**Product**
A CNC gantry machine that welds threaded studs onto sheet metal, with one welding head.

**Who needs it and why**
- Sheet-metal shops that make enclosures, panels and trays in small batches.
- They mark out and weld studs by hand, which is slow and often misplaced.

**Work it must do**
- Welding field of 3000 x 1400 mm; travel speed 40 m/min.
- Capacitor-discharge studs to ISO 13918, M3 to M8, 8 to 35 mm long.
- 25 studs a minute at 100 mm spacing, each within 0.5 mm of its programmed place.
- Sheets 1 to 6 mm thick, up to 250 kg. One person must be able to slide a sheet into place.
- Weld faces lie between table level and 100 mm above it. Folded edges 100 mm higher than the weld face must pass under the head between studs.

**Where it stands**
- Dry indoor shop with grinding dust and weld spatter.
- At most 5.5 m wide, 3 m deep and 2.7 m high. The operator's desk may stand in front.
- At most 2.5 t, and movable on a flat floor without a crane.
- Supply: three-phase 400 V with neutral, 16 A; compressed air at 6 bar.

**Safety**
- Emergency stops at the machine and at the desk.
- The buyer's fence has a gate switch and a light curtain; both must stop the machine.

**Making and price**
- 30 machines a year, built to order, in the middle of the market.
- Our trade is special machinery: sheet metal, welding and general machining.
- Our mills take nothing longer than 4 m, and our anodising bath takes less than 3 m.

---

**What has to move**

The field is 3000 x 1400 and the sheet may weigh 250 kg. If the table moved under a fixed bridge, a table 1680 deep with 1400 of travel would need 3080, more than the 3 m allowed. The clamps, hoses and earth leads would travel too. So the sheet lies still and the gantry moves. The base is then 2440 deep.

Forty metres a minute is 667 mm/s. For the long axis I first consider a ball screw. A 32 mm screw with 32 lead turns at 1250 rpm, but over 3.4 m between fixed bearings it may turn at only about 530 without whipping (21.9 x 28 / 3400² x 10⁷). Rack and pinion has no such limit, so both long axes use it.

One drive serves three places: a 750 W servo, a 10:1 planetary gearbox and a 24-tooth pinion of module 2. A pinion turn is 151 mm, so full speed needs 2650 rpm of the motor's 3000. The force is 2.4 N m x 10 x 0.95 / 0.024 m = 950 N.

The gantry could be driven from one side. But its guide blocks stand 340 apart while the rails are 3132 apart, so 0.01 mm of play at the driven side becomes 0.09 mm at the other. I put a drive on each side and keep them in step electronically. Together they give 1900 N, or 4.7 m/s² on a gantry that I estimate at 400 kg.

**A beam longer than our mills**

The carriage travels 3200, which is the field and 100 over at each end. Beyond that the beam must hold the folded way covers, so it is 4740 long. A 160 x 160 x 8 steel tube would weigh about 180 kg. An aluminium extrusion of 160 x 170 with four cells weighs about 95 kg. 800 N at the middle of the 3250 between its inner seats bends it 0.3 mm, which adds less than 3 N to the force of the head's spring.

No mill of ours takes it. I therefore cast the seats for rails and rack in levelling epoxy against a straight master bar, with a shoulder as datum. The beam also stays bright, since the bath is too short. Toward its ends the tapped holes must lie within a 0.7 mm circle, closer than a jig usually holds, or the screws miss the bought rails.

The uprights are welded from laser-cut plate: a 20 mm foot, a 12 mm web and a 10 mm brace. Soles and beam seats are milled after welding, because welding pulls them out of true. Two dowels fix the beam once the gantry is square. The base is welded from 100 x 100 x 6 tube, and its two rail pads are milled level afterwards. A table beam that takes a quarter of the sheet's weight, spread over 3 m, bends about 0.3 mm.

**Two vertical strokes**

The weld face may lie anywhere in 100 mm of height, and the head must also hop over 100 mm edges. One servo slide could do both, but its 1470 N would stand behind every touch. I split the job. A servo with a 16 x 5 screw, a brake and 150 of travel sets the height. An air cylinder of 25 bore and 150 stroke makes the hop, and pushes with 295 N at most. With the air slide up, the stud's tip clears the weld face by at least 143, which is the stroke less the 6.5 that the head's spring may give. With the servo slide right up, the head still welds on a face 115 above the table.

The contact force comes from neither. The head's shaft slides against a spring of 8.7 N/mm, preloaded to 26 N. The servo height sets how far it gives, and so a spring force between 39 and 83 N.

Studs arrive by hose in a copper feed block, swing upright, and are pushed through a slit bronze collet by a small air piston. The piston stays behind the stud with 188 N, more than twice the spring's force, so the collet holds the stud and passes current, but takes none of the weld force. An insulating plate separates the head from its slide.

**The table as part of the weld circuit**

On a metal table the current could return through frame and guides. I use 14 strips of phenolic laminate, with an aluminium dovetail track behind each. Eight air clamps slide in the tracks. Each presses a copper jaw on the sheet with 227 N and takes the current to an insulated earth bar at the back. Clamps and stops still touch the tracks, so how much current strays is to be tested.

A 250 kg sheet can't be dragged over laminate by one person. Twenty-four ball units rise 5 mm through the strips on two long beams, with four air cylinders under each. The lifting gear weighs about 0.55 kN and the sheet 2.5 kN. Two cylinders under each beam would lift that, but a sheet that is only half on can rest on the front beam alone, where two hold just 2.1 kN besides the gear. On two, the beams and bars below the balls would also sag nearly 4 mm in the middle, which leaves the balls there only about 1 mm proud.

**Hoses, cables and covers**

Servo cables, sensor leads and air run through drag chains. The weld cable and the stud hose go up a mast on the rear deck and along a swivelling arm instead. That keeps the current pulse away from the encoder leads in the long chains and gives the studs wide bends. Pushed round to the back, the arm would overhang to 3.7 m, and the hose and cable can't be relied on to hold it back. So a folded plate is clamped under the swivel, and its upturned ends stop the arm about 15° before it lies across the machine.

Bellows cover the long guides. Behind the gantry there is little room: 106 mm are left when it stands on its rear buffers. Few deep folds stack shorter than many shallow ones, so the rear covers have 21 folds of 45, which close to about 94.

The electrics stand in a closed bay behind the right-hand doors. One two-channel loop takes the stop buttons on the base, the desk and the handwheel; the fence has the safety relay's second input. A stop blocks the welder, vents the air and brakes the drives, then removes their torque after 0.5 s. A check valve and the servo brake hold the head up.

**Building and reaching it**

The frame is welded, milled and painted. Then come electrics, ball lift and table, then Y guides, uprights and beam. The drives are built on the bench and lowered in; slots in their plates set the mesh. Carriage, head, panels, mast, chains and covers follow. Each end housing has an outer wrap held by six screws, so a Y drive can be reached without touching a cable.

**Check against the brief**

- Field and speed: met by travels of 3200 x 1420 and by 2650 of the motors' 3000 rpm.
- Stud range: missed so far. The head takes only M6, and its feeding from 8 to 35 long is to be tested. Other diameters need their own collet, feed block, nut, tubes, unions, hose and push rod, still to be drawn. Each stud length needs its own push rod.
- 25 a minute: to be tested. Down and up take 1.0 s, weld and loading 0.3 s, a 100 mm move 0.3 s: 1.6 s of the 2.4 allowed. Recharging takes as long (½ x 0.099 F x 220² = 2.4 kJ, at 1.5 kW) and runs meanwhile.
- 0.5 mm placement: to be tested.
- Weld height and edges: met by the head, 115 and 143. But the jaws open only 14.5 above the table, so a raised part without a flange down there can't be clamped or earthed. Taller jaws or a fixture are still to be drawn.
- Sheet thickness: met. The jaws close to 0.5 above the table and open 9.5 above the raised balls.
- Sliding 250 kg alone: to be tested. With the whole sheet on the front beam, its four cylinders hold 4 x 1.18 - 0.27 = 4.4 kN against 2.5, and the outer ones get 0.73 each of their 1.18. Under a sheet that is fully on, the bars sag 1.0 mm, the beams 0.1 and the hangers below the cylinders 0.9 at most, which leaves the balls 3 mm proud.
- Width: met, under 4.8 m. Height: met, 2.36 m at the arm's hose loops.
- Depth: met, about 2.6 m with the hose behind the mast. The stops keep the arm on the table's side.
- Mass: about 2 t by estimate, to be weighed. Moving it: missed so far. On a dead flat floor the four castors carry 500 kg each on average, of their 800; on a real one, two diagonal castors can end up with a tonne each, which is too much. Each castor must be rated for the most it can get with the gantry at either end, which is more than half the weighed machine. Such a castor has to be found for the 108 mm under the frame, or the frame must be raised.
- Supply: met in steady running, about 5 kW of the 11 available. The fullest phase takes 12 A of 16 (charger 7, X drive 5), if the unswitched circuits go on the left Y drive's phase. The drives' short peaks on top of the charger's current, 7 + 15 = 22 A, must be checked against the breaker's tripping curve and tested.
- Air: met. Even at 5 bar, where the pressure switch stops welding, the loading piston gives 157 N against the spring's 83.
- Stops: provided; the function is to be tested.
- Dust and spatter: the long guides and the electrics are covered; how well is to be tested.
- Price: not costed; to be compared with the middle of the market before release.

Two margins are thin. At the motors' full peak a gearbox sees 68 N m against its rating of 60. The drives must be limited to 60, which they aren't in the model yet. Limited so, the two Y drives stop the gantry in 18 mm, and there are 30 between limit switch and buffers. That leaves out the switch's and drives' delay and a carriage at one end, which have still to be worked out. The rear covers have only 12 mm left when those buffers touch, so the buffers must not be squeezed further than that. At full speed four of them get ½ x 400 kg x 0.667² = 89 J; if a sum shows that they can't take it in 12 mm, firmer ones are needed.

To the buyer: the model that follows still has the 800 kg castors, a head for M6 only and jaws too low for raised parts. We won't release it for building until all three are put right.

design.py (build123d, millimetres) builds the pieces and their assembly, and ends with product, the parts list, where each made piece names the folder of its shop programs. Its other words: bodies: what moves as one, the first standing still; joins: how the copies of a body hold; joints: a tree, each at 0 in the pose drawn; couples: gears, screws, belts and cables; springs: their two ends; cables: drawn only; order: each copy with the way it comes from, and how far; show: about six seconds of the product at work; beside: lies by the product; slings: cloth or cord fast to two bodies; carries: the load of its use; yearly: how many are made in a year; spec: the ratings, loads, sizes and flows of such a product; drives: what moves each axis; tools: tool points with their payload; tolerances: datums, sizes and fits that matter, by piece. Part 1 of 7:

FILE: design.py
"""CNC gantry stud welder, one head, field 3000 x 1400: base and table, gantry, carriage, head, mast, electrics, console."""

import math
from collections import namedtuple
from contextlib import contextmanager
from functools import cache

from build123d import *


# ---------------------------------------------------------------- travels
Y_RANGE = (-20, 1400)
X_TRAVEL = 3200  # the 3000 field and 100 of overrun at each end
CARRIAGE_X = -130
Z_TRAVEL = 150
AIR_STROKE = 150
PLUNGE = 7
PUSH_STROKE = 67
LIFT_STROKE = 10
CLAMP_STROKE, JAW_GAP = 14, 0.5  # the jaws grip sheet from 0.8 to 8 thick, and open 9.5 above the raised balls

# ---------------------------------------------------------------- frame, welded from square tube
TUBE, TUBE_WALL, TUBE_R = 100, 6, 10
FRAME_X, FRAME_FRONT, FRAME_BACK = 1580, 42, 2438
CAP_T = 6
SILL_Z, RAIL_TUBE_Z = 118, 655  # undersides of the lower and upper side tubes
FRAME_TOP = RAIL_TUBE_Z + TUBE
FLOOR_Z = SILL_Z + TUBE
SIDE_TUBE_X = FRAME_X - TUBE / 2
FRAME_MID = (FRAME_FRONT + FRAME_BACK) / 2
SIDE_TUBE_L = FRAME_BACK - FRAME_FRONT - 2 * CAP_T
CROSS_TUBE_L = 2 * (FRAME_X - TUBE)
REAR_Y = FRAME_BACK - TUBE / 2
DECK_BEAM_Y = 1830
POST_YS = (FRAME_FRONT + CAP_T + TUBE / 2, 970, DECK_BEAM_Y, REAR_Y - CAP_T)
TABLE_BEAM_L = 3050
TABLE_BEAM_YS = (170, 700, 1230, 1720)
CENTRE_POST_YS = TABLE_BEAM_YS[::2]
BEARER_W, BEARER_H, BEARER_WALL, BEARER_R = 60, 40, 6, 9
BEARER_Z = FRAME_TOP + TUBE
BEARER_FRONT, BEARER_BACK = 54, 1824
BEARER_PITCH = 500
EDGE_BEARER_X = TABLE_BEAM_L / 2 - BEARER_W / 2
FRONT_BAR = (12, 30)
PLATE_POST, POST_WALL, POST_R = 40, 5, 7
CASTOR_X, CASTOR_H = 1370, 108
FOOT_YS = (230, 2250)
FOOT_PLATE = (86, 120, 20)
FOOT_PLATE_Z, FOOT_OUT, FOOT_GUSSET_T = 128, 50, 8

# ---------------------------------------------------------------- skin
SHEET, BRACKET_T, GASKET_T = 2, 3, 10
HALF_WIDTH = 1600
PANEL_Z0, PANEL_Z1 = 135, FRAME_TOP
PANEL_FACET = (1480, 1540)  # the panel stands proud between two slanted facets
PANEL_SETBACK = FRAME_FRONT - SHEET
OPENING_X, OPENING_Z = (100, 1390), (228, 740)
DOOR_GAP, DOOR_DEPTH, PIVOT_ALONG, PIVOT_IN = 2.5, 15, 14, 8
DOOR_W = (OPENING_X[1] - OPENING_X[0]) / 2 - 1.5 * DOOR_GAP
DOOR_H = OPENING_Z[1] - OPENING_Z[0] - 2 * DOOR_GAP
DOOR_SWING, SIDE_DOOR_SWINGS = 128, (171, 178)
DOOR_AJAR = (0, 10, 9, 84)  # from the left
SIDE_DOOR_W, SIDE_DOOR_TOP, SIDE_DOOR_AJAR = 780, 722, 53
SIDE_DOOR_ZS = (343, 228)  # lower edges, front and rear
SIDE_DOOR_YS = (145, 1015)  # front edges
SIDE_PIVOT_OUT = 17
LUG_T, PIVOT_PIN, PIVOT_HOLE = 6, 5, 5.2
GRILLE, GRILLE_CUT, GRILLE_AT = 148, 124, (121, 377)
LOCK_IN, LOCK_CUT = 45, (22, 76)
LOCK_TONGUES = {"Door lock": (15.5, 60), "Side door lock": (27.5, 36), "Console lock": (17.5, 60)}  # depth behind the door's face, reach
DOOR_RAIL_L, DOOR_RAIL_END, BOLT_IN = 590, 8, 32
DOOR_POST_BACK, STILE_ANGLE, STILE_SCREW_Y = 145, 44, 30
BAND_Z = (757, 772, 893)  # lip, crease, top
BAND_MID = 826
END_PLATE_X, BUTTON_PLATE_X, SWITCH_PLATE_X, NAME_PLATE_X = 1515, -1165, 1290, 50
END_PLATE_W, BUTTON_PLATE_W, PLATE_H, NAME_PLATE = 135, 220, 80, (945, 88, 1.5)
BUTTON_PITCH, BUTTON_HOLE = 57, 22.5
ISOLATOR_X, READY_LAMP_X = -45, 52
DECK_T, DECK_FRONT = 3, DECK_BEAM_Y - TUBE / 2
DECK_Z = FRAME_TOP + DECK_T
GLAND_Z, LEFT_GLAND_YS, RIGHT_GLAND_YS = 290, (200, 270, 420), (250, 1560, 1620)

# ---------------------------------------------------------------- table
TABLE_Z = 920
STRIP_Z = BEARER_Z + BEARER_H
STRIP_W, TRACK_W, TRACK_H, STRIPS = 100, 20, 24, 14
STRIP_PITCH = STRIP_W + TRACK_W
TABLE_FRONT = 75
STRIP_YS = [TABLE_FRONT + STRIP_W / 2 + k * STRIP_PITCH for k in range(STRIPS)]
TRACK_YS = [y + STRIP_PITCH / 2 for y in STRIP_YS]
DOVETAIL = (8, 15, 10)  # mouth, root, depth
EDGE_Z, EDGE_L, EDGE_FRONT = 876, 3170, 34
TRIM_T, TRIM_H = 10, 56
BALL_XS = [(k - 2.5) * BEARER_PITCH for k in range(6)]
BALL_YS = STRIP_YS[2::3]
BALL_BAR, BALL_SPINE = (30, 20, 1200), (30, 40, 2560)
SPINE_YS, SPINE_DROP, LIFT_XS = (435, 1465), 12, (-1100, -400, 400, 1100)  # the cylinders stand clear of the bearers
BALL_BAR_Y = (BALL_YS[0] + BALL_YS[-1]) / 2
HANGER = (80, 620, 8)
LIFT_BORE, LIFT_ROD, LIFT_HOLES = 50, 20, 50
DUCT, DUCT_L, DUCT_GLAND = (60, 76, 6), 2960, 20
DUCT_Y = TRACK_YS[-1] + TRACK_W / 2 + 5 + DUCT[0] / 2
INSULATOR_H = 45
INSULATOR_XS = [(k - 3.5) * 395 for k in range(8)]
OUTLET_XS = [x + 60 for x in INSULATOR_XS]
EARTH_BAR = (2900, 20, 5)
CLAMP_PLACES = [(-1300, 1, 0), (-940, 7, 180), (-90, 10, 180), (-500, 1, 180), (210, 0, 0), (40, 11, 180), (380, 9, 180), (930, 1, 0)]  # x, track, turn
CLAMP_BODY, CLAMP_FOOT_T, CLAMP_BORE, CLAMP_ROD = (56, 50, 42), 4, 25, 12
STOP_PLACES = [(-1440, 0), (-1385, 0), (-335, 1), (-1440, 5)]  # x, track
STOP_D, STOP_H = 46, 36
TEST_SHEET, TEST_SHEET_AT = (260, 280, 2), (-1230, 1265)

# ---------------------------------------------------------------- guides and drives
Guide = namedtuple("Guide", "width height waist screw hole head sink total gap block length steel along across depth kg_m grams")
GUIDE_25 = Guide(23, 22, 16.6, 6, 7, 11, 9, 40, 5.5, 48, 84, 58, 35, 35, 8, 3.21, 510)
GUIDE_20 = Guide(20, 17.5, 14.6, 5, 6, 9.5, 8.5, 30, 4.6, 44, 77.5, 50.5, 36, 32, 6, 2.21, 300)
GUIDE_15 = Guide(15, 15, 11, 4, 4.5, 7.5, 5.3, 28, 4.3, 34, 61.4, 39.4, 26, 26, 5, 1.45, 180)
RAIL_PITCH = 60
MODULE, PINION_TEETH, GEAR_RATIO = 2, 24, 10
PINION_R, TOOTH_PITCH = MODULE * PINION_TEETH / 2, MODULE * math.pi
RACK, RACK_HOLE, RACK_SCREW_IN, RACK_SCREW_PITCH = 24, 7, 8, 125
MESH = RACK - MODULE + PINION_R  # rack's back to the pinion's axis
DRIVE_RISE = 60  # rack's seat to the motor plate
MOTOR_PLATE, MOTOR_PLATE_T, MOTOR_PLATE_HOLES, MOTOR_PLATE_SLOT = 120, 10, 98, (11, 7)
GEARBOX_D, GEARBOX_H, GEARBOX_PCD, GEARBOX_PILOT, GEARBOX_SHAFT = 90, 105, 75, 60, 22
Servo = namedtuple("Servo", "side length cap pilot pcd shaft reach screw")
SERVO_750 = Servo(80, 78, 18, 70, 90, 19, 35, 5)
SERVO_400 = Servo(60, 125, 30, 50, 70, 14, 30, 4)
Stop = namedtuple("Stop", "height buffer screw")
X_END_STOP, Y_END_STOP = Stop(43, 33, 45), Stop(60, 50, 65)  # the buffers meet the edges of the carriage plate and of the uprights' feet
STOP_BLOCK, BUFFER_L, BUFFER_PITCH = (30, 76), 20, 22
TRIP, OVERRUN = 5, 35
SWITCH_L, SWITCH_GAP = 59, 4  # the plate's edge passes the switch's face sideways
SWITCH_BRACKET = (6, 32, 78)
BED_T, BED_SHOULDER = 2, (4, 3)  # seats of the X guides, with a datum edge

# ---------------------------------------------------------------- gantry
GANTRY_Y = 645  # middle of the uprights
HOUSING_X, HOUSING_OUT, HOUSING_DEPTH, HOUSING_TOP = 1560, 2380, 490, 1235
HOUSING_LINE = [(HOUSING_OUT, HOUSING_TOP), (HOUSING_OUT, 1018), (2270, 908), (1802, 908), (1712, 818), (1712, 765)]
UPRIGHT_DEPTH = HOUSING_DEPTH - 2 * SHEET
WRAP_BAR = 12
WRAP_BARS = [(HOUSING_OUT - SHEET - WRAP_BAR / 2, 1120), (2040, HOUSING_LINE[2][1] + SHEET + WRAP_BAR / 2), (HOUSING_LINE[-1][0] - SHEET - WRAP_BAR / 2, 790)]  # x, z
WEB_T, HEAD_FRAME_T, BRACE_T, FOOT_T = 12, 12, 10, 20
FOOT_X = (1538, 1704)
PAD_X, PAD_T, PAD_L, PAD_RIB = (1530, 1620), 24, 2100, 3  # the rail and the rack are pushed against the rib
Y_SEAT = FRAME_TOP + PAD_T
Y_MID = GANTRY_Y + sum(Y_RANGE) / 2
Y_RAIL_X, Y_RAIL_L, Y_BLOCK_DY = HOUSING_X + WEB_T / 2, 1960, 170
Y_RACK_X, Y_RACK_TEETH = PAD_X[1] - RACK, 248
FOOT_Z = Y_SEAT + GUIDE_25.total
Y_STOP = (Y_RANGE[1] - Y_RANGE[0] + HOUSING_DEPTH) / 2 + OVERRUN + BUFFER_L
Y_TRIP = (Y_RANGE[1] - Y_RANGE[0] + UPRIGHT_DEPTH) / 2 + TRIP
Y_BELLOWS, Y_BELLOWS_ENDS, COLLAR_T = (1538, 1646, 760, 846), (66, 2426), 12  # the room inside the pleats: x0, x1, z0, z1
Y_FOLDS, Y_PLEATS = (64, 21), (18, 45)  # front, rear: few deep folds stack in the short room behind the gantry
BEAM_L, BEAM_D, BEAM_H, BEAM_FRONT, BEAM_Z = 2 * HOUSING_OUT - 20, 160, 170, 470, 1245
BEAM_CELLS = ((12, 78), (83, 154)), ((12, 85), (90, 162))
BEAM_END_T = 10
BRACE_Y = BEAM_FRONT + BEAM_D / 2
BEAM_SEATS = ((1625, 575, 140, 290), (2150, BRACE_Y, 100, BEAM_D))  # x, y, width, depth
DOWEL, DOWEL_HOLE, DOWEL_AT = (8, 30), 7.98, (1640, BRACE_Y + 38)  # reamed to a drive fit once the gantry is square
X_RAIL_ZS, X_RAIL_L, X_SWITCH_Z = (35, 140), 3620, 105  # above the beam's underside
X_RACK_Y, X_RACK_RIB, X_RACK_TEETH = 30, 5, 530
X_SEAT = BEAM_Z + BEAM_H + X_RACK_RIB
BELLOWS_FRONT, BELLOWS_BACK, BELLOWS_Z, BELLOWS_HEM, PLEAT, FOLDS = 393, 664, (1247, 1480), 1390, 32, 72
TRAY_W, TRAY_L, TRAY_END = 160, 2070, 1690  # two lengths, end to end, under all that the chain rolls over
Chain = namedtuple("Chain", "pitch height width")
BIG_CHAIN, SMALL_CHAIN = Chain(86, 76, 110), Chain(42, 36, 55)
CHAIN_BEND_LINKS = 5
X_CHAIN_Y, X_CHAIN_LINKS, X_CHAIN_SAG = 722, (15, 11), 1.2  # links of the upper and lower run; degrees
Y_CHAIN_X, Y_CHAIN_Z, Y_CHAIN_LINKS = 1790, 930, (9, 2)
CHAIN_LANES, LANE_PITCH, CHAIN_WINDOW = 11, 8, (96, 36)
Y_TRAY_Y, Y_TRAY_W, Y_TRAY_ARM_YS = (1480, 2430), 136, POST_YS[2:]

# ---------------------------------------------------------------- carriage; its datum is the foot of the plate's front face
CARRIAGE_PLATE = (330, 20, 500)
CARRIAGE_Y, CARRIAGE_Z = BEAM_FRONT - GUIDE_20.total - CARRIAGE_PLATE[1], 1255
X_BLOCK_DX = 118
X_DRIVE_X = -208
X_DRIVE_Y = BEAM_FRONT + X_RACK_Y + MESH - CARRIAGE_Y
SHELF_T, SHELF_LEFT, SHELF_BACK = 15, -300, BELLOWS_BACK - CARRIAGE_Y
SHELF_Z = X_SEAT + DRIVE_RISE - CARRIAGE_Z  # its top
SKIRT_Y = BELLOWS_FRONT - CARRIAGE_Y
BELLOWS_PLATE_T = 4
GUSSET, GUSSET_X = (12, 90, 130), 55
Z_RAIL_X, Z_RAIL_Z, Z_RAIL_L, Z_BLOCK_ZS = 116, 250, 460, (215, 430)
Z_SPACER_T = 22
Z_PLATE, Z_PLATE_Z, Z_PLATE_NOTCH = (280, 15, 390), 105, (116, 12)  # the notch clears the motor plate in an overrun
Z_PLATE_BACK = -GUIDE_15.total - Z_SPACER_T
Z_PLATE_FACE = Z_PLATE_BACK - Z_PLATE[1]
SCREW_Y, SCREW_D, SCREW_LEAD, SCREW_TOP, SCREW_THREAD = -25, 16, 5, 425, 250
NUT_Z, NUT_PCD, NUT_HOUSING_H = 360, 38, 36
NUT_HOUSING_W = 68
Z_TRIP, Z_SWITCH = 3, (34, 18)  # the nut housing passes a switch this far past each end
Z_BUFFER_D, Z_BUFFER_LS, Z_BUFFER_AT = 10, (15, 20), (28, 10)  # above and below; they meet the bearing blocks 9 and 10 past the ends
Z_MOTOR_PLATE_T, BEARING_CAP_T, CYLINDER_BRACKET_T = 12, 5, 12
AIR_RAIL_Z, AIR_RAIL_L, AIR_BLOCK_ZS = 280, 340, (295, 400)
HEAD_PLATE = (66, 12, Z_PLATE[2])
HEAD_PLATE_BACK = Z_PLATE_FACE - GUIDE_15.total
HEAD_PLATE_FACE = HEAD_PLATE_BACK - HEAD_PLATE[1]
CYLINDER_X, CYLINDER_Y, CYLINDER_Z = -58, -86, 397
ROD_LUG_Z, ROD_LUG_T = 344, 15
REGULATOR_AT = (56, -150, 590)
PIPE_AT, PIPE, PIPE_L = (14, -168, 520), (8, 12), 320  # the studs come down this pipe; bore, outside
COVER_W, COVER_Z, COVER_FRONT, COVER_CHAMFER, COVER_SEAM, COVER_LAP = 420, (103, 517), -320, 45, -175, 22
WING_BACK, WING_FLANGE_Z = -31, (240, 480)
HEAD_CHAIN_X, HEAD_CHAIN_Z = 118, 450

# ---------------------------------------------------------------- head; its datum lies on the stud's axis, within the collet
HEAD_Y, HEAD_Z = -191, -40
COLLET_TIP, COLLET_TOP = -27, 16
STUD_L, STUD_FLANGE, STUD_PIP, STUD_CLEAR = 20, 1, 0.8, 3  # M6 x 20, ISO 13918; its flange stands clear of the collet
OCTAGON, NOSE_D = 62, 36
NOSE_Z, BODY_Z, BODY_TOP, GUN_HOUSING_TOP = 78, 100, 185, 305
SHAFT_D, SHAFT_BORE, SHAFT_Z, COLLAR_Z = 16, 8.2, (56, 204), (120, 126)
BUSH_D, BUSH_L, SPRING_ROOM, GUIDE_BUSH_Z = 22, 20, 26, (160, 189)
BARREL_D, BARREL_Z, BARREL_FLANGE, BARREL_SET_Z = 25, (190, 316), (44, 10), 197
PUSH_BORE, PUSH_ROD, PISTON_H = 20, 5, 12
PUSH_TIP = COLLET_TIP - STUD_CLEAR - STUD_FLANGE + STUD_L + PUSH_STROKE
CAP_SPIGOT = 8
PISTON_Z = BARREL_Z[1] - CAP_SPIGOT - PISTON_H
FEED_Z, FEED_X, FEED_T, FEED_ANGLE, FEED_MEET = (6, 70), (-36, 20), 24, 30, 20
FEED_SEAT, FEED_TUBE_L = (42, 50), 65  # along the channel, from the stud's axis
UNION_D, UNION_L, UNION_SOCKET = 21, 38, 18
HEAD_INSULATOR, HEAD_INSULATOR_Z, BACKING_T = (70, 15, 170), 145, 2
HEAD_WASHER = (6.4, 18, 1.6)  # ISO 7093, so that the laminate does not creep
HEAD_BRACKET_W, HEAD_SCREW_ZS = 24, (157, 178, 204, 290)
CURRENT_LUG_T, CURRENT_LUG_Z, CURRENT_LUG_EYE = 5, 36, (-68, 70)
NOZZLE_AT, NOZZLE_TILT, NOZZLE_BRACKET_Y = (45, 0, 72), 10, 42  # with the air slide up, the jet meets the sheet under the stud

# ---------------------------------------------------------------- mast, welder and feeder
MAST, MAST_PLATE, MAST_TOP = 80, (180, 100, 15), 2160
MAST_Z = DECK_Z + MAST_PLATE[2]
SWIVEL_W, SWIVEL_H, SWIVEL_FLANGE = 90, 60, (72, 10)
SWIVEL_SEAT, SWIVEL_LIP, SWIVEL_BEARING_W = 41.98, 4, 12  # 42 N7, for two 6004
SWIVEL_SPACER_L = SWIVEL_H - SWIVEL_LIP - 2 * SWIVEL_BEARING_W
ARM, ARM_L, ARM_TAIL, ARM_TURN, ARM_CAP_T = 60, 1380, 50, -122, 5
ARM_STOP, ARM_SWING = (120, 8, 100, 60), 74  # reach, thickness, top and back edge; degrees to each side of straight ahead
ARM_Z = MAST_TOP + SWIVEL_H + 3 + SWIVEL_FLANGE[1]
LOOP_XS, SADDLE_XS, LOOP_R = (-40, 700, 1300), (420, 1170), 22
MAST_SLOTS, MAST_SADDLE_ZS = 40, (1100, 1550)
STAND_X, STAND_Y, STAND_W, STAND_D, STAND_TOP = -760, 2130, 760, 360, 1030
WELDER, WELDER_X, CHARGER, CHARGER_X = (410, 300, 170), -650, (190, 300, 140), -980
FEEDER, FEEDER_AT = (300, 400, 375), (-215, 2110)
MIST_TANK, MIST_TANK_AT = (160, 120, 160), (330, 2150)

# ---------------------------------------------------------------- electrics, on a plate in the right-hand bay
PANEL_PLATE_X, PANEL_PLATE_Y, PANEL_PLATE_Z, PANEL_PLATE_T = (120, 1340), 330, (235, 740), 4
BAY_BACK, BAY_TOP = PANEL_PLATE_Y + PANEL_PLATE_T + PLATE_POST + SHEET, 745
ROOF_HOLE = (1245, 90, 50)  # x, y, diameter
DEVICES = {  # width, height, depth; where each stands along x and z
    "Servo drive": ((55, 150, 160), [(170 + 75 * k, 630) for k in range(4)]),
    "Motion controller": ((190, 110, 50), [(650, 630)]),
    "Breaker row": ((216, 85, 72), [(1030, 610)]),
    "Mains filter": ((95, 175, 60), [(1250, 490)]),
    "Contactor": ((70, 85, 95), [(1070, 410)]),
    "Safety relay": ((90, 100, 110), [(955, 410)]),
    "Power supply": ((115, 120, 50), [(820, 410)]),
    "Valve island": ((206, 100, 75), [(240, 410)]),
    "Dump valve": ((70, 100, 75), [(420, 410)]),
}
WIRE_DUCTS = ((730, 275, 1200), (640, 520, 1020))  # x, z, length
BOARD, BOARD_AT, BOARD_HOLES, STANDOFF = (130, 80, 2.4), (610, 410), (120, 70), 10
VALVE_CHANNELS, CHANNEL_PITCH, FIRST_CHANNEL_X, SUPPLY_X, TERMINAL_Y = 6, 14, -29, -49, 32
TERMINAL_XS = [FIRST_CHANNEL_X + k * CHANNEL_PITCH for k in range(VALVE_CHANNELS)]
PARTITION_HOLE, BAY_LAMP_AT = (330, 290, 76), (200, 610)

# ---------------------------------------------------------------- console; x runs from its back toward the operator
CONSOLE_AT, CONSOLE_TURN, CONSOLE_W = (-2275, -1050), -6, 680
CONSOLE_Z, CONSOLE_TOP, CONSOLE_FACE, CONSOLE_FLOOR_T = 70, 1500, 365, 5
CONSOLE_DESK = [(0, CONSOLE_TOP), (141, CONSOLE_TOP), (267, 1030), (538, 1030), (560, 1012), (560, 995)]
CONSOLE_KNEE = [(560, 928), (CONSOLE_FACE, 928), (CONSOLE_FACE, 221), (520, 110), (520, CONSOLE_Z)]
CONSOLE_INNER = CONSOLE_W - 2 * SHEET
CONSOLE_OPENING = (610, 255, 900)  # width, bottom, top
SCREEN, SCREEN_AT, CONSOLE_BUTTON_X = (480, 290), (-15, 240), 285
CONSOLE_BUTTON_YS = (350, 285, 225, 170, 115)
DRAWER_OUT, DRAWER_TRAVEL, DRAWER_L, DRAWER_Z, SLIDE_T = 35, 250, 300, 940, 12.7
DRAWER_LIP, DRAWER_FRONT_Z = 22, (-8, 53)
SLIDE_BAR = (260, 30, 6)
TERMINAL_STRIP = (130, 24, 18)
PEDAL_AT, PEDAL_TURN = (-1665, -150), 205

# ---------------------------------------------------------------- ways, and the features that all pieces are built from
UP, DOWN, FRONT, BACK, LEFT, RIGHT = (0, 0, 1), (0, 0, -1), (0, -1, 0), (0, 1, 0), (-1, 0, 0), (1, 0, 0)
CUT = Mode.SUBTRACT
ON_FLOOR = (Align.CENTER, Align.CENTER, Align.MIN)
HALF_TURN = Rot(0, 0, 180)
THREAD_PITCH = {3: 0.5, 4: 0.7, 5: 0.8, 6: 1, 8: 1.25, 10: 1.5, 12: 1.75, 16: 2}
CLEARANCE = {3: 3.4, 4: 4.5, 5: 5.5, 6: 6.6, 8: 9, 10: 11}
SLOT_PLAY = 3  # a slot is this much longer than wide, and the screw's head still covers it
CAP_HEAD = {3: 5.5, 4: 7, 5: 8.5, 6: 10, 8: 13, 10: 16}
COUNTERBORE = {3: 6.5, 4: 7.5, 5: 9.5, 6: 11, 8: 14, 10: 17.5}
CLINCH_NUT = {4: (5.4, 7.9), 5: (6.4, 8.7)}  # shank, body
Screws = namedtuple("Screws", "kind d length places")


def facing(way, point):
    return Location(Plane(origin=point, z_dir=way))


def screws(kind, d, length, way, points):
    """A pattern of screws whose heads bear at the points and look along way."""
    return Screws(kind, d, length, [facing(way, p) for p in points])


def repeated(pattern, frames):
    return pattern._replace(places=[frame * place for frame in frames for place in pattern.places])


def mirrored(pattern):
    """The pattern on the right side of the machine, and its image on the left."""
    flip = lambda v: Vector(-v.X, v.Y, v.Z)
    return pattern._replace(places=pattern.places + [facing(flip(p.z_axis.direction), flip(p.position)) for p in pattern.places])


def row(count, pitch, middle=0):
    return [middle + (k - (count - 1) / 2) * pitch for k in range(count)]


def corners(dx, dy, z=0):
    return [(x, y, z) for x in row(2, dx) for y in row(2, dy)]


def circle_of(d, angles, z=0):
    return [(d / 2 * math.cos(math.radians(a)), d / 2 * math.sin(math.radians(a)), z) for a in angles]


def side_view(y):
    """Sketch plane with x to the right and z up; it is extruded toward the front."""
    return Plane.XZ.offset(-y)


def end_view(x):
    """Sketch plane with y to the right and z up; it is extruded along x."""
    return Plane.YZ.offset(x)


def block(x0, x1, y0, y1, z0, z1, mode=Mode.ADD):
    with Locations(((x0 + x1) / 2, (y0 + y1) / 2, (z0 + z1) / 2)):
        Box(abs(x1 - x0), abs(y1 - y0), abs(z1 - z0), mode=mode)


def rods(d, length, way, points, mode=Mode.ADD):
    with Locations(*[facing(way, p) for p in points]):
        Cylinder(d / 2, length, align=ON_FLOOR, mode=mode)


def prism(plane, outline, depth, mode=Mode.ADD, r=0):
    with BuildSketch(plane) as profile:
        Polygon(*(outline if area_of(outline) > 0 else outline[::-1]), align=None)
        if r:
            fillet(profile.vertices(), r)
    extrude(profile.sketch, amount=depth, dir=plane.z_dir, mode=mode)


def area_of(outline):
    return sum(a[0] * b[1] - b[0] * a[1] for a, b in zip(outline, [*outline[1:], outline[0]])) / 2


def rectangle(u0, u1, v0, v1):
    return [(u0, v0), (u1, v0), (u1, v1), (u0, v1)]


def centred(w, h, u=0, v=0):
    return rectangle(u - w / 2, u + w / 2, v - h / 2, v + h / 2)


def slots(plane, length, width, turn, points, depth):
    with BuildSketch(plane) as pattern:
        with Locations(*points):
            SlotOverall(length, width, rotation=turn)
    extrude(pattern.sketch, amount=depth, mode=CUT)


def turned(profile, mode=Mode.ADD):
    """A body of revolution about z, from (diameter, z) points."""
    with BuildSketch(Plane.XZ) as half:
        Polygon(*[(d / 2, z) for d, z in profile], align=None)
    revolve(half.sketch, Axis.Z, mode=mode)


def folded(plane, line, length, t=SHEET):
    """Sheet along a line, bent to an inside radius of one thickness; the metal lies left of the line."""
    points = [Vector(*p) for p in line]
    lefts = [Vector(a.Y - b.Y, b.X - a.X).normalized() for a, b in zip(points, points[1:])]
    mitres = [lefts[0], *[(a + b) / (1 + a.dot(b)) for a, b in zip(lefts, lefts[1:])], lefts[-1]]
    others = [p + m * t for p, m in zip(points, mitres)]
    outline = [(p.X, p.Y) for p in points + others[::-1]]
    with BuildSketch() as section:
        Polygon(*outline, align=None)
        for p, q, a, b in zip(points[1:], others[1:], lefts, lefts[1:]):
            inner, outer = (q, p) if a.cross(b).Z > 0 else (p, q)
            fillet(section.vertices().sort_by_distance(inner)[0], t)
            fillet(section.vertices().sort_by_distance(outer)[0], 2 * t)
    extrude(plane * section.sketch, amount=length, dir=plane.z_dir)


def box_tube(plane, w, h, wall, r, length):
    with BuildSketch(plane.offset(-length / 2)) as section:
        RectangleRounded(w, h, r)
        RectangleRounded(w - 2 * wall, h - 2 * wall, r - wall, mode=CUT)
    extrude(section.sketch, amount=length)


def hexagon(af, z0, z1, mode=Mode.ADD):
    prism(Plane.XY.offset(z0), [p[:2] for p in circle_of(af / math.cos(math.pi / 6), range(0, 360, 60))], z1 - z0, mode)


def places_on(part, pattern, at):
    """The screws of a pattern that reach a piece which stands at `at`, in the piece's own coordinates."""
    box = part.part.bounding_box()
    near = lambda p: all(lo - 0.5 <= v <= hi + 0.5 for v, lo, hi in zip(p, box.min, box.max))
    local = [at.inverse() * place for place in pattern.places]
    return [p for p in local if any(near(p.position - p.z_axis.direction * k) for k in range(pattern.length + 1))]


def drill(part, *patterns, at=Location(), sink=0, beyond=0, size=None):
    """Clearance holes, ISO 273 medium unless a size is given, with countersinks for countersunk screws, or counterbores `sink` deep."""
    for pattern in patterns:
        d, places = pattern.d, places_on(part, pattern, at)
        with Locations(*[p * Pos(0, 0, -pattern.length - beyond) for p in places]):
            Cylinder((size or CLEARANCE[d]) / 2, pattern.length + beyond, align=ON_FLOOR, mode=CUT)
        if pattern.kind == "sunk":
            with Locations(*[p * Pos(0, 0, -0.62 * d) for p in places]):
                Cone(d / 2, 1.12 * d, 0.62 * d, align=ON_FLOOR, mode=CUT)
        if sink:
            with Locations(*places):
                Cylinder(COUNTERBORE[d] / 2, sink, align=ON_FLOOR, mode=CUT)


def slot_holes(part, pattern, along, at=Location()):
    """Slots in place of clearance holes; they take up the scatter along a long row of screws."""
    width = CLEARANCE[pattern.d]
    for place in places_on(part, pattern, at):
        slots(Plane(place.position, x_dir=along, z_dir=-place.z_axis.direction), width + SLOT_PLAY, width, 0, [(0, 0)], pattern.length)


def pierce(part, *patterns, at=Location()):
    """Holes for clinch nuts, where the sheet is too thin for a thread."""
    for pattern in patterns:
        with Locations(*[p * Pos(0, 0, -pattern.length) for p in places_on(part, pattern, at)]):
            Cylinder(CLINCH_NUT[pattern.d][0] / 2, pattern.length, align=ON_FLOOR, mode=CUT)


def tap(part, *patterns, at=Location(), beyond=0):
    """Threads that end two pitches past the screws' tips, in holes three pitches deeper; or `beyond` the tips, through a wall."""
    for pattern in patterns:
        d, pitch, places = pattern.d, THREAD_PITCH[pattern.d], places_on(part, pattern, at)
        thread = pattern.length + (beyond or math.ceil(2 * pitch))
        for size, depth in [(d, thread)] + [(round(d - pitch, 1), thread + math.ceil(3 * pitch))] * (not beyond):
            with Locations(*[p * Pos(0, 0, -depth) for p in places]):
                Cylinder(size / 2, depth, align=ON_FLOOR, mode=CUT)


# ---------------------------------------------------------------- where the units stand
def both_sides(x, y, z):
    """A piece on the right, and the same piece turned round on the left."""
    return [Pos(x, y, z), Pos(-x, y, z) * HALF_TURN]


def flipped_pair(x, y, z):
    """A flat piece on the right, and the same piece turned over on the left."""
    return [Pos(x, y, z), Pos(-x, y, z) * Rot(0, 180, 0)]


SILLS = both_sides(SIDE_TUBE_X, FRAME_MID, SILL_Z + TUBE / 2)
SIDE_RAILS = both_sides(SIDE_TUBE_X, FRAME_MID, RAIL_TUBE_Z + TUBE / 2)
REAR_SILL, REAR_RAIL = Pos(0, REAR_Y, SILL_Z + TUBE / 2), Pos(0, REAR_Y, RAIL_TUBE_Z + TUBE / 2)
DECK_BEAM = Pos(0, DECK_BEAM_Y, RAIL_TUBE_Z + TUBE / 2)
BEARER_MID = (BEARER_FRONT + BEARER_BACK) / 2
BEARERS = [Pos(x, BEARER_MID, BEARER_Z + BEARER_H / 2) for x in row(5, BEARER_PITCH)]
EDGE_BEARERS = [Pos(x, BEARER_MID, BEARER_Z + BEARER_H / 2) for x in (EDGE_BEARER_X, -EDGE_BEARER_X)]
FRONT_BAR_AT = Pos(0, FRAME_FRONT, STRIP_Z)
PADS = both_sides(Y_RAIL_X, Y_MID, Y_SEAT)
CASTOR_PLATES = [Pos(x, y, CASTOR_H) for x in row(2, 2 * CASTOR_X) for y in (TABLE_BEAM_YS[0], REAR_Y)]
FOOT_PLATES = [at for y in FOOT_YS for at in both_sides(FRAME_X, y, FOOT_PLATE_Z)]
LIFT_CYLINDERS = [Pos(x, y, FRAME_TOP) for x in LIFT_XS for y in SPINE_YS]
HANGERS = [Pos(x, y, FRAME_TOP) for x in LIFT_XS for y in SPINE_YS]
PLATE_POSTS = [Pos(x, PANEL_PLATE_Y + PANEL_PLATE_T + PLATE_POST / 2, FLOOR_Z + SHEET) for x in (BEARER_PITCH, 2 * BEARER_PITCH)]
FLOOR_W, FLOOR_X = 1426, 765
FLOORS = [Pos(x, SHEET, FLOOR_Z) for x in row(2, 2 * FLOOR_X)]
DECK = Pos(0, DECK_FRONT, FRAME_TOP)
REAR_PANELS = [Pos(x, FRAME_BACK, SILL_Z + TUBE / 2) for x in row(2, FRAME_X)]
PARTITION = Pos(FRAME_X - TUBE, 0, 0)
STILES = flipped_pair(TUBE / 2 + SHEET, SHEET, sum(OPENING_Z) / 2)
BAND = Pos(0, PANEL_SETBACK, BAND_MID)
END_PLATES = [BAND * Pos(x, 0, 0) for x in row(2, 2 * END_PLATE_X)]
BUTTON_PLATE, SWITCH_PLATE = BAND * Pos(BUTTON_PLATE_X, 0, 0), BAND * Pos(SWITCH_PLATE_X, 0, 0)
STRIPS_AT = [Pos(0, y, STRIP_Z) for y in STRIP_YS]
TRACKS = [Pos(0, y, STRIP_Z) for y in TRACK_YS]
TRIMS = both_sides(TABLE_BEAM_L / 2, (TABLE_FRONT + TRACK_YS[-1] + TRACK_W / 2) / 2, TABLE_Z)
BALL_BARS = [Pos(x, BALL_BAR_Y, BEARER_Z) for x in BALL_XS]
SPINES = [Pos(0, y, BEARER_Z - SPINE_DROP) for y in SPINE_YS]
DUCT_AT = Pos(0, DUCT_Y, STRIP_Z + DUCT[1] / 2)
EARTH_BAR_AT = Pos(0, DUCT_Y, STRIP_Z + DUCT[1] + INSULATOR_H)
CLAMPS = [Pos(x, TRACK_YS[k], TABLE_Z) * Rot(0, 0, turn) for x, k, turn in CLAMP_PLACES]
STOPS = [Pos(x, TRACK_YS[k], TABLE_Z) for x, k in STOP_PLACES]
ALONG_Y = Rot(0, 0, 90)
Y_RAILS = [pad * ALONG_Y for pad in PADS]
Y_RACKS = [pad * Pos(Y_RACK_X - Y_RAIL_X, 0, 0) * Rot(0, 0, -90) for pad in PADS]
Y_BLOCKS = [Pos(x, y, Y_SEAT) * ALONG_Y for x in (Y_RAIL_X, -Y_RAIL_X) for y in row(2, 2 * Y_BLOCK_DY, GANTRY_Y)]
Y_STOPS = [pad * Pos(sum(PAD_X) / 2 - Y_RAIL_X, -s * Y_STOP, 0) * Rot(0, 0, s * 90) for pad in PADS for s in (1, -1)]
Y_SWITCH_BRACKETS = [pad * Pos(PAD_X[0] - Y_RAIL_X, -s * Y_TRIP, 0) for pad in PADS for s in (1, -1)]
Y_SWITCH = facing(RIGHT, (FOOT_X[0] - SWITCH_GAP - PAD_X[0], 0, Y_END_STOP.buffer))  # on its bracket
UPRIGHTS = both_sides(HOUSING_X, GANTRY_Y, FOOT_Z)
BRACES = both_sides(HOUSING_X, BRACE_Y, FOOT_Z)
HEAD_FRAMES = flipped_pair(HOUSING_X, GANTRY_Y, HOUSING_TOP - HEAD_FRAME_T / 2)
LIDS = flipped_pair(HOUSING_X, GANTRY_Y, HOUSING_TOP + SHEET / 2)
HOUSING_FRONT = GANTRY_Y - HOUSING_DEPTH / 2
HOUSING_SHEETS = [at for y in row(2, HOUSING_DEPTH - SHEET, GANTRY_Y) for at in both_sides(HOUSING_X, y, FOOT_Z)]
BEAM_SEATS_AT = [flipped_pair(x, y, (HOUSING_TOP + BEAM_Z) / 2) for x, y, w, d in BEAM_SEATS]
BEAM = Pos(0, BEAM_FRONT, BEAM_Z)
DOWELS = [facing(DOWN, (x, DOWEL_AT[1], HOUSING_TOP - HEAD_FRAME_T)) for x in row(2, 2 * DOWEL_AT[0])]
ON_FRONT = Rot(90, 0, 0)  # a unit's z looks to the front
X_RAILS = [BEAM * Pos(0, 0, z) * ON_FRONT for z in X_RAIL_ZS]
X_RACK = Pos(X_DRIVE_X, BEAM_FRONT + X_RACK_Y, X_SEAT)
X_STOP = (X_TRAVEL + CARRIAGE_PLATE[0]) / 2 + OVERRUN + BUFFER_L
X_STOPS = [BEAM * Pos(-s * X_STOP, 0, sum(X_RAIL_ZS) / 2) * ON_FRONT * Rot(0, 0, 90 - s * 90) for s in (1, -1)]
X_SWITCHES = [BEAM * facing(FRONT, (x, SWITCH_GAP - GUIDE_20.total, X_SWITCH_Z)) for x in row(2, X_TRAVEL + CARRIAGE_PLATE[0] + 2 * TRIP)]
X_TRAYS = [BEAM * Pos(x, BEAM_D, 0) for x in row(2, TRAY_L, TRAY_END - TRAY_L)]
CARRIAGE = Pos(CARRIAGE_X, CARRIAGE_Y, CARRIAGE_Z)
X_BLOCKS = [rail * Pos(x, 0, 0) for rail in X_RAILS for x in row(2, 2 * X_BLOCK_DX, CARRIAGE_X)]
SHELF = CARRIAGE * Pos(0, 0, SHELF_Z)
GUSSETS = [SHELF * Pos(x, CARRIAGE_PLATE[1], 0) for x in row(2, 2 * GUSSET_X)]
BELLOWS_PLATES = [SHELF * Pos(x, 0, 0) for x in (SHELF_LEFT - BELLOWS_PLATE_T, CARRIAGE_PLATE[0] / 2)]
DRIVES = [*both_sides(Y_RACK_X + MESH, GANTRY_Y, Y_SEAT + DRIVE_RISE), SHELF * Pos(X_DRIVE_X, X_DRIVE_Y, 0) * ALONG_Y]  # each has its rack toward -x
UPRIGHT_RAIL = ON_FRONT * ALONG_Y
Z_RAILS = [CARRIAGE * Pos(x, 0, Z_RAIL_Z) * UPRIGHT_RAIL for x in row(2, 2 * Z_RAIL_X)]
Z_BLOCKS = [rail * Pos(z - Z_RAIL_Z, 0, 0) for rail in Z_RAILS for z in Z_BLOCK_ZS]
Z_SPACERS = [CARRIAGE * Pos(x, Z_PLATE_BACK, sum(Z_BLOCK_ZS) / 2) for x in row(2, 2 * Z_RAIL_X)]
Z_PLATE_AT = CARRIAGE * Pos(0, Z_PLATE_FACE, 0)
SCREW_AT = CARRIAGE * Pos(0, SCREW_Y, SCREW_TOP)
SCREW_FOOT = SCREW_AT * Pos(0, 0, -SCREW_THREAD)
NUT_AT = CARRIAGE * Pos(0, SCREW_Y, NUT_Z)
Z_MOTOR_PLATE = CARRIAGE * Pos(0, SCREW_Y, CARRIAGE_PLATE[2])
Z_MOTOR = Z_MOTOR_PLATE * Pos(0, 0, Z_MOTOR_PLATE_T) * ALONG_Y  # its sockets look sideways, out from under the air chain
Z_SWITCHES = [CARRIAGE * Pos(NUT_HOUSING_W / 2 + SWITCH_GAP, 0, z) * ON_FRONT for z in (NUT_Z + NUT_HOUSING_H + Z_TRIP, NUT_Z - Z_TRAVEL - Z_TRIP)]
AIR_RAIL = Z_PLATE_AT * Pos(0, 0, AIR_RAIL_Z) * UPRIGHT_RAIL
AIR_BLOCKS = [AIR_RAIL * Pos(z - AIR_RAIL_Z, 0, 0) for z in AIR_BLOCK_ZS]
HEAD_PLATE_AT = CARRIAGE * Pos(0, HEAD_PLATE_FACE, 0)
CYLINDER_AT = CARRIAGE * Pos(CYLINDER_X, CYLINDER_Y, CYLINDER_Z)
ROD_LUG = CARRIAGE * Pos(CYLINDER_X, CYLINDER_Y, ROD_LUG_Z)
REGULATOR = CARRIAGE * Pos(*REGULATOR_AT)
HEAD = CARRIAGE * Pos(0, HEAD_Y, HEAD_Z)
INSULATOR_BACK = HEAD_PLATE_FACE - BACKING_T - HEAD_Y  # from the stud's axis
INSULATOR_FACE = INSULATOR_BACK - HEAD_INSULATOR[1]
FEED_AXIS = Pos(0, 0, FEED_MEET) * Rot(0, -FEED_ANGLE, 0)
FEED_UNION = HEAD * FEED_AXIS * Pos(0, 0, FEED_SEAT[0] + FEED_TUBE_L - UNION_SOCKET)
NOZZLE = Pos(*NOZZLE_AT) * Rot(0, NOZZLE_TILT, 0)
BULKHEAD, BULKHEAD_SEAT = CARRIAGE * Pos(*PIPE_AT), 8
PIPE_UNION = BULKHEAD * Pos(0, 0, BULKHEAD_SEAT + PIPE_L - UNION_SOCKET)
RING_SENSOR = PIPE_UNION * Pos(0, 0, -16)
MAST_AT = Pos(0, REAR_Y, MAST_Z)
MAST_SADDLES = [Location(Plane((-MAST / 2, REAR_Y, z), x_dir=UP, z_dir=RIGHT)) for z in MAST_SADDLE_ZS]
SWIVEL = Pos(0, REAR_Y, MAST_TOP)
ARM_AT = Pos(0, REAR_Y, ARM_Z) * Rot(0, 0, ARM_TURN)
STAND = Pos(STAND_X, STAND_Y, DECK_Z)
WELDER_AT, CHARGER_AT, FEEDER_PLACE = Pos(WELDER_X, STAND_Y, STAND_TOP), Pos(CHARGER_X, STAND_Y, STAND_TOP), Pos(*FEEDER_AT, DECK_Z)
MIST_TANK_PLACE = Pos(*MIST_TANK_AT, DECK_Z)
PANEL_PLATE = Pos(0, PANEL_PLATE_Y, 0)
on_panel = lambda x, z: PANEL_PLATE * Pos(x, 0, z) * ON_FRONT
BOARD_PLACE = on_panel(*BOARD_AT) * Pos(0, 0, STANDOFF)
BAY_LAMP = Pos(FRAME_X - TUBE - SHEET, *BAY_LAMP_AT) * Rot(0, -90, 0)
CONSOLE = Pos(*CONSOLE_AT, 0) * Rot(0, 0, CONSOLE_TURN)
SLOPE = (Vector(CONSOLE_DESK[1][0], 0, CONSOLE_DESK[1][1]) - Vector(CONSOLE_DESK[2][0], 0, CONSOLE_DESK[2][1])).normalized()
SCREEN_PLANE = Plane((CONSOLE_DESK[2][0], 0, CONSOLE_DESK[2][1]), x_dir=BACK, z_dir=Vector(BACK).cross(SLOPE))
SCREEN_PLACE = CONSOLE * SCREEN_PLANE.location * Pos(*SCREEN_AT, -SHEET)
CONSOLE_CASTORS = [CONSOLE * Pos(x, y, CONSOLE_Z) for x in (45, 465) for y in row(2, CONSOLE_W - 110)]
DRAWER = CONSOLE * Pos(CONSOLE_KNEE[0][0] + DRAWER_OUT, 0, DRAWER_Z)
DRAWER_W = CONSOLE_INNER - 2 * (SLIDE_T + SLIDE_BAR[2])
SLIDES = [DRAWER * Pos(-DRAWER_L / 2 - 5, s * DRAWER_W / 2, 24) * Rot(-s * 90, 0, 0) for s in (1, -1)]
CHANNELS = [at * Pos(-DRAWER_OUT, 0, 0) for at in SLIDES]
RUNNER_XS, CHANNEL_XS = row(2, 180), row(2, 200)
MOUSE_SHELF = CONSOLE * Pos(440, CONSOLE_W / 2, 1015)

# Doors: the frame of each lies on its pivot at its lower edge, shut, with the outside toward -y. Hand 1 reaches along +x.
Door = namedtuple("Door", "frame hand width height ajar lock grille vents swing", defaults=[DOOR_SWING])
DOOR_Z, HINGE_IN = OPENING_Z[0] + DOOR_GAP, DOOR_GAP + PIVOT_ALONG
SIDE_PIVOT_X = -FRAME_X - SHEET - SIDE_PIVOT_OUT

DOORS = {
    "Plain door": Door(Pos(HINGE_IN - OPENING_X[1], PIVOT_IN, DOOR_Z), 1, DOOR_W, DOOR_H, DOOR_AJAR[0], None, False, False),
    "Lock and fan door": Door(Pos(-HINGE_IN - OPENING_X[0], PIVOT_IN, DOOR_Z), -1, DOOR_W, DOOR_H, DOOR_AJAR[1], "Door lock", True, False),
    "Fan door": Door(Pos(HINGE_IN + OPENING_X[0], PIVOT_IN, DOOR_Z), 1, DOOR_W, DOOR_H, DOOR_AJAR[2], None, True, False),
    "Lock door": Door(Pos(OPENING_X[1] - HINGE_IN, PIVOT_IN, DOOR_Z), -1, DOOR_W, DOOR_H, DOOR_AJAR[3], "Door lock", False, False),
    "Short side door": Door(Pos(SIDE_PIVOT_X, SIDE_DOOR_YS[0] + PIVOT_ALONG, SIDE_DOOR_ZS[0]) * Rot(0, 0, -90), -1, SIDE_DOOR_W, SIDE_DOOR_TOP - SIDE_DOOR_ZS[0], SIDE_DOOR_AJAR, "Side door lock", False, True, SIDE_DOOR_SWINGS[0]),
    "Tall side door": Door(Pos(SIDE_PIVOT_X, SIDE_DOOR_YS[1] + SIDE_DOOR_W - PIVOT_ALONG, SIDE_DOOR_ZS[1]) * Rot(0, 0, -90), 1, SIDE_DOOR_W, SIDE_DOOR_TOP - SIDE_DOOR_ZS[1], 0, "Side door lock", False, True, SIDE_DOOR_SWINGS[1]),
    "Console door": Door(CONSOLE * Pos(CONSOLE_FACE - PIVOT_IN, HINGE_IN - CONSOLE_OPENING[0] / 2, CONSOLE_OPENING[1] + DOOR_GAP) * ALONG_Y, 1, CONSOLE_OPENING[0] - 2 * DOOR_GAP, CONSOLE_OPENING[2] - CONSOLE_OPENING[1] - 2 * DOOR_GAP, 0, "Console lock", False, False),
}
door_place = lambda door: door.frame * Rot(0, 0, -door.hand * door.ajar)
lock_place = lambda door: Pos(door.hand * (door.width - PIVOT_ALONG - LOCK_IN), -PIVOT_IN, door.height / 2) * ON_FRONT
grille_place = lambda door: Pos(door.hand * GRILLE_AT[0], -PIVOT_IN, GRILLE_AT[1]) * ON_FRONT
BAY_DOORS = ("Fan door", "Lock door")
door_earth = lambda door: door_place(door) * facing(BACK, (door.hand * 45, SHEET - PIVOT_IN, 70))
MAIN_EARTH, BAND_EARTH, CONSOLE_EARTH = Pos(1400, 120, FLOOR_Z + SHEET), BAND * facing(BACK, (1140, SHEET, 0)), CONSOLE * Pos(170, 240, CONSOLE_Z + CONSOLE_FLOOR_T)
HOOD_EARTH = CARRIAGE * facing(RIGHT, (SHEET - COVER_W / 2, COVER_SEAM - 55, COVER_Z[1] - 40))


def chain_pins(upper, lower, sag=0):
    """Pivots of a large drag chain, from its moving end: the upper run toward -x, the bend, and the lower run back."""
    step = 180 / CHAIN_BEND_LINKS
    pins = [Vector(0, 0)]
    for angle in [180 + sag] * upper + [180 + step * (k + 0.5) for k in range(CHAIN_BEND_LINKS)] + [0] * lower:
        pins.append(pins[-1] + Vector(BIG_CHAIN.pitch, 0).rotate(Axis.Z, angle))
    return pins


def loop_pins(span, legs):
    """Pivots of a small chain that stands as an arch: up from its fixed end, over, and down again `span` further on."""
    count = round(math.pi * span / 2 / SMALL_CHAIN.pitch)
    top = legs * SMALL_CHAIN.pitch
    arch = [Vector(span / 2, top) + Vector(-span / 2, 0).rotate(Axis.Z, -180 * k / count) for k in range(count + 1)]
    return [Vector(0, k * SMALL_CHAIN.pitch) for k in range(legs)] + arch + [Vector(span, top - (k + 1) * SMALL_CHAIN.pitch) for k in range(legs - 1)] + [Vector(span, SMALL_CHAIN.pitch / 2)]


X_PINS, Y_PINS = chain_pins(*X_CHAIN_LINKS, X_CHAIN_SAG), chain_pins(*Y_CHAIN_LINKS)
ANCHOR_T = 3
X_CHAIN = Pos(CARRIAGE_X - 262, X_CHAIN_Y, BEAM_Z + SHEET + ANCHOR_T + 0.5 + BIG_CHAIN.height / 2 - X_PINS[-1].Y)
Y_CHAIN = Pos(Y_CHAIN_X, GANTRY_Y + HOUSING_DEPTH / 2 + 60, Y_CHAIN_Z) * Rot(0, 0, -90)
chain_anchor = lambda chain, pins: chain * Pos(pins[-1].X, 0, pins[-1].Y - BIG_CHAIN.height / 2 - 0.5 - ANCHOR_T)
X_ANCHOR, Y_ANCHOR = chain_anchor(X_CHAIN, X_PINS), chain_anchor(Y_CHAIN, Y_PINS)
Y_TRAY = Pos(Y_CHAIN_X, sum(Y_TRAY_Y) / 2, Y_ANCHOR.position.Z - SHEET)
X_CHAIN_BRACKET = Pos(X_CHAIN.position.X + 30, CARRIAGE_Y + SHELF_BACK, CARRIAGE_Z + SHELF_Z)
X_CHAIN_LIFT = X_CHAIN.position.Z - BIG_CHAIN.height / 2 - X_CHAIN_BRACKET.position.Z
Y_CHAIN_BRACKET = Y_CHAIN * Pos(0, 0, -BIG_CHAIN.height / 2) * ALONG_Y
HEAD_CHAIN_Y = CARRIAGE_PLATE[1] + SMALL_CHAIN.height / 2
head_chain_span = lambda face: HEAD_CHAIN_Y - face + ANCHOR_T + 0.5 + SMALL_CHAIN.height / 2
Z_CHAIN_PINS, AIR_CHAIN_PINS = loop_pins(head_chain_span(Z_PLATE_FACE), 4), loop_pins(head_chain_span(HEAD_PLATE_FACE), 8)  # with the head right down, the air chain's arch still clears the Z motor by 7
HEAD_CHAINS = [CARRIAGE * Pos(x, HEAD_CHAIN_Y, HEAD_CHAIN_Z) * Rot(0, 0, -90) for x in (-HEAD_CHAIN_X, HEAD_CHAIN_X, 0)]
HEAD_ANCHORS = [CARRIAGE * Pos(x, y, HEAD_CHAIN_Z + 26) * UPRIGHT_RAIL for x, y in ((-HEAD_CHAIN_X, Z_PLATE_FACE), (HEAD_CHAIN_X, Z_PLATE_FACE), (0, HEAD_PLATE_FACE))]

# ---------------------------------------------------------------- screw patterns; each drills one piece and taps the other
rail_holes = lambda length: row(int((length - 16) // RAIL_PITCH) + 1, RAIL_PITCH)
rail_screws = lambda guide, length, screw, rails: repeated(screws("cap", guide.screw, screw, UP, [(x, 0, guide.height - guide.sink) for x in rail_holes(length)]), rails)
block_screws = lambda guide, grip, screw, blocks: repeated(screws("cap", guide.screw, screw, UP, corners(guide.along, guide.across, guide.total + grip)), blocks)
rack_holes = lambda teeth: row(int((teeth * TOOTH_PITCH - 20) // RACK_SCREW_PITCH) + 1, RACK_SCREW_PITCH)
rack_screws = lambda teeth, racks: repeated(screws("cap", 6, 30, UP, [(x, RACK_SCREW_IN, RACK - 7) for x in rack_holes(teeth)]), racks)
DIAGONALS = (45, 135, 225, 315)

CASTOR_SCREWS = repeated(screws("cap", 8, 12, DOWN, corners(80, 60, -4)), CASTOR_PLATES)
CAP_SCREW_X = 1560
PANEL_END_SCREWS = screws("button", 4, 8, FRONT, [(x, PANEL_SETBACK, z + TUBE / 2) for x in row(2, 2 * CAP_SCREW_X) for z in (SILL_Z, RAIL_TUBE_Z)])
PANEL_FOOT_SCREWS = repeated(screws("button", 4, 8, FRONT, [(x, -SHEET, -58) for x in row(2, 1110)]), FLOORS)
STILE_SCREWS = repeated(screws("cap", 5, 10, RIGHT, [(SHEET, STILE_SCREW_Y, z) for z in row(3, 220)]), STILES)
SIDE_SKIN_SCREWS = mirrored(screws("button", 4, 10, RIGHT, [(FRAME_X + SHEET, y, z) for y in row(4, 740, FRAME_MID) for z in (RAIL_TUBE_Z + 82,)] + [(FRAME_X + SHEET, y, SILL_Z + TUBE / 2) for y in row(4, 600, FRAME_MID)]))
REAR_PANEL_SCREWS = repeated(screws("button", 4, 10, BACK, [(x, SHEET, z) for x in row(3, 650) for z in (0, RAIL_TUBE_Z - SILL_Z)]), REAR_PANELS)
DECK_SCREWS = screws("button", 5, 12, UP, [(x, y, DECK_Z) for x in row(4, 900) for y in (DECK_BEAM_Y + 20, REAR_Y)])
EDGE_SCREWS = screws("button", 4, 16, FRONT, [(x, EDGE_FRONT, 883) for x in row(6, 550)])
END_PLATE_SCREWS = repeated(screws("button", 4, 8, FRONT, [(x, -SHEET, z) for x, z, _ in corners(END_PLATE_W - 16, PLATE_H - 16)]), END_PLATES)
BUTTON_PLATE_SCREWS = repeated(screws("button", 4, 8, FRONT, [(x, -SHEET, z) for x in row(3, BUTTON_PLATE_W / 2 - 8) for z in row(2, PLATE_H - 14)]), [BUTTON_PLATE, SWITCH_PLATE])
ISOLATOR = SWITCH_PLATE * Pos(ISOLATOR_X, -SHEET, 0) * ON_FRONT
ISOLATOR_SCREWS = repeated(screws("button", 4, 10, UP, corners(48, 48, 4)), [ISOLATOR])
LOCK_SCREWS = screws("button", 4, 6, DOWN, [(0, y, -SHEET) for y in row(2, 96)])
GRILLE_SCREWS = screws("button", 4, 8, DOWN, corners(136, 136, -SHEET))
STRIP_SCREWS = repeated(screws("sunk", 6, 35, UP, [(x, 0, TABLE_Z - STRIP_Z) for x in (-EDGE_BEARER_X, -BEARER_PITCH, BEARER_PITCH, EDGE_BEARER_X)]), STRIPS_AT)
TRACK_SCREWS = repeated(screws("cap", 4, 16, UP, [(x, 0, TRACK_H - DOVETAIL[2] - 5) for x in row(5, BEARER_PITCH) + row(2, 2 * EDGE_BEARER_X)]), TRACKS)
TRIM_SCREWS = repeated(screws("sunk", 5, 16, RIGHT, [(TRIM_T, y, -45) for y in row(4, 480)]), TRIMS)
BALL_BAR_SCREWS = screws("cap", 8, 50, UP, [(x, y, BEARER_Z + BALL_BAR[1]) for x in BALL_XS for y in SPINE_YS])
LIFT_FOOT_SCREWS = repeated(screws("cap", 8, 20, DOWN, [(x, x, -HANGER[2]) for x in row(2, LIFT_HOLES)]), LIFT_CYLINDERS)
LIFT_ROD_SCREWS = repeated(screws("cap", 10, 55, UP, [(0, 0, TUBE - SPINE_DROP)]), LIFT_CYLINDERS)
EARTH_BAR_SCREWS = repeated(screws("cap", 6, 12, UP, [(x, 0, EARTH_BAR[2]) for x in INSULATOR_XS]), [EARTH_BAR_AT])
CLAMP_TOP = CLAMP_FOOT_T + CLAMP_BODY[2]
CLAMP_PISTON_Z, CLAMP_ROD_TOP, JAW_T = CLAMP_FOOT_T + CLAMP_STROKE, CLAMP_TOP + CLAMP_STROKE + 1, 8
CLAMP_NUT_X = -45
CLAMP_FOOT_SCREWS = screws("sunk", 4, 12, DOWN, corners(40, 36))
CLAMP_NUT_SCREWS = screws("cap", 6, 14, UP, [(CLAMP_NUT_X, 0, CLAMP_FOOT_T)])
JAW_SCREWS = screws("button", 6, 16, UP, [(0, 0, CLAMP_ROD_TOP + JAW_T)])
CLAMP_EARTH_SCREWS = screws("button", 5, 8, UP, [(-20, 0, CLAMP_ROD_TOP + JAW_T)])
STOP_SCREWS = screws("cap", 6, 35, UP, [(0, 0, 25)])
Y_RAIL_SCREWS = rail_screws(GUIDE_25, Y_RAIL_L, 25, Y_RAILS)
Y_RACK_SCREWS = rack_screws(Y_RACK_TEETH, Y_RACKS)
Y_BLOCK_SCREWS = block_screws(GUIDE_25, 13, 20, Y_BLOCKS)
stop_screws = lambda stop: screws("cap", 6, stop.screw, UP, [(-STOP_BLOCK[0] / 2, y, stop.height - 8) for y in row(2, 60)])
Y_STOP_SCREWS, X_STOP_SCREWS = repeated(stop_screws(Y_END_STOP), Y_STOPS), repeated(stop_screws(X_END_STOP), X_STOPS)
SWITCH_BRACKET_SCREWS = repeated(screws("cap", 4, 16, LEFT, [(-SWITCH_BRACKET[0], y, -8) for y in row(2, 18)]), Y_SWITCH_BRACKETS)
HOUSING_POINTS = [(WEB_T / 2, z - FOOT_Z) for z in row(4, 80, 1050)] + [(x, HOUSING_TOP - HEAD_FRAME_T / 2 - FOOT_Z) for x in row(4, 235, 415)]
HOUSING_SCREWS = [repeated(screws("button", 4, 10, way, [(x, way[1] * HOUSING_DEPTH / 2, z) for x, z in HOUSING_POINTS]), UPRIGHTS) for way in (FRONT, BACK)]
WRAP_SCREWS = [mirrored(screws("button", 4, 10, way, [(x, GANTRY_Y + way[1] * HOUSING_DEPTH / 2, z) for x, z in WRAP_BARS])) for way in (FRONT, BACK)]
LID_SCREWS = mirrored(screws("button", 4, 10, UP, [(x, y, HOUSING_TOP + SHEET) for x in (1760, 2350) for y in (HOUSING_FRONT + 16, HOUSING_FRONT + HOUSING_DEPTH - 16)]))
BEAM_SCREWS = mirrored(screws("cap", 10, 35, DOWN, [(x, y, HOUSING_TOP - HEAD_FRAME_T) for x in (1605, 1675, BEAM_SEATS[1][0]) for y in row(2, 76, BRACE_Y)]))
BEAM_END_SCREWS = mirrored(screws("cap", 6, 25, RIGHT, [(BEAM_L / 2 + BEAM_END_T, BEAM_FRONT + y, BEAM_Z + z) for y, z in ((6, 6), (6, 160), (150, 6))]))
X_RAIL_SCREWS = rail_screws(GUIDE_20, X_RAIL_L, 20, X_RAILS)
X_RACK_SCREWS = rack_screws(X_RACK_TEETH, [X_RACK])
X_BLOCK_SCREWS = block_screws(GUIDE_20, 11, 16, X_BLOCKS)
TRAY_SCREWS = repeated(screws("button", 5, 12, BACK, [(x, SHEET, 65) for x in row(4, 560)]), X_TRAYS)
ANCHOR_SCREWS = screws("sunk", 4, 8, UP, [(x, 0, ANCHOR_T) for x in row(2, 50)])
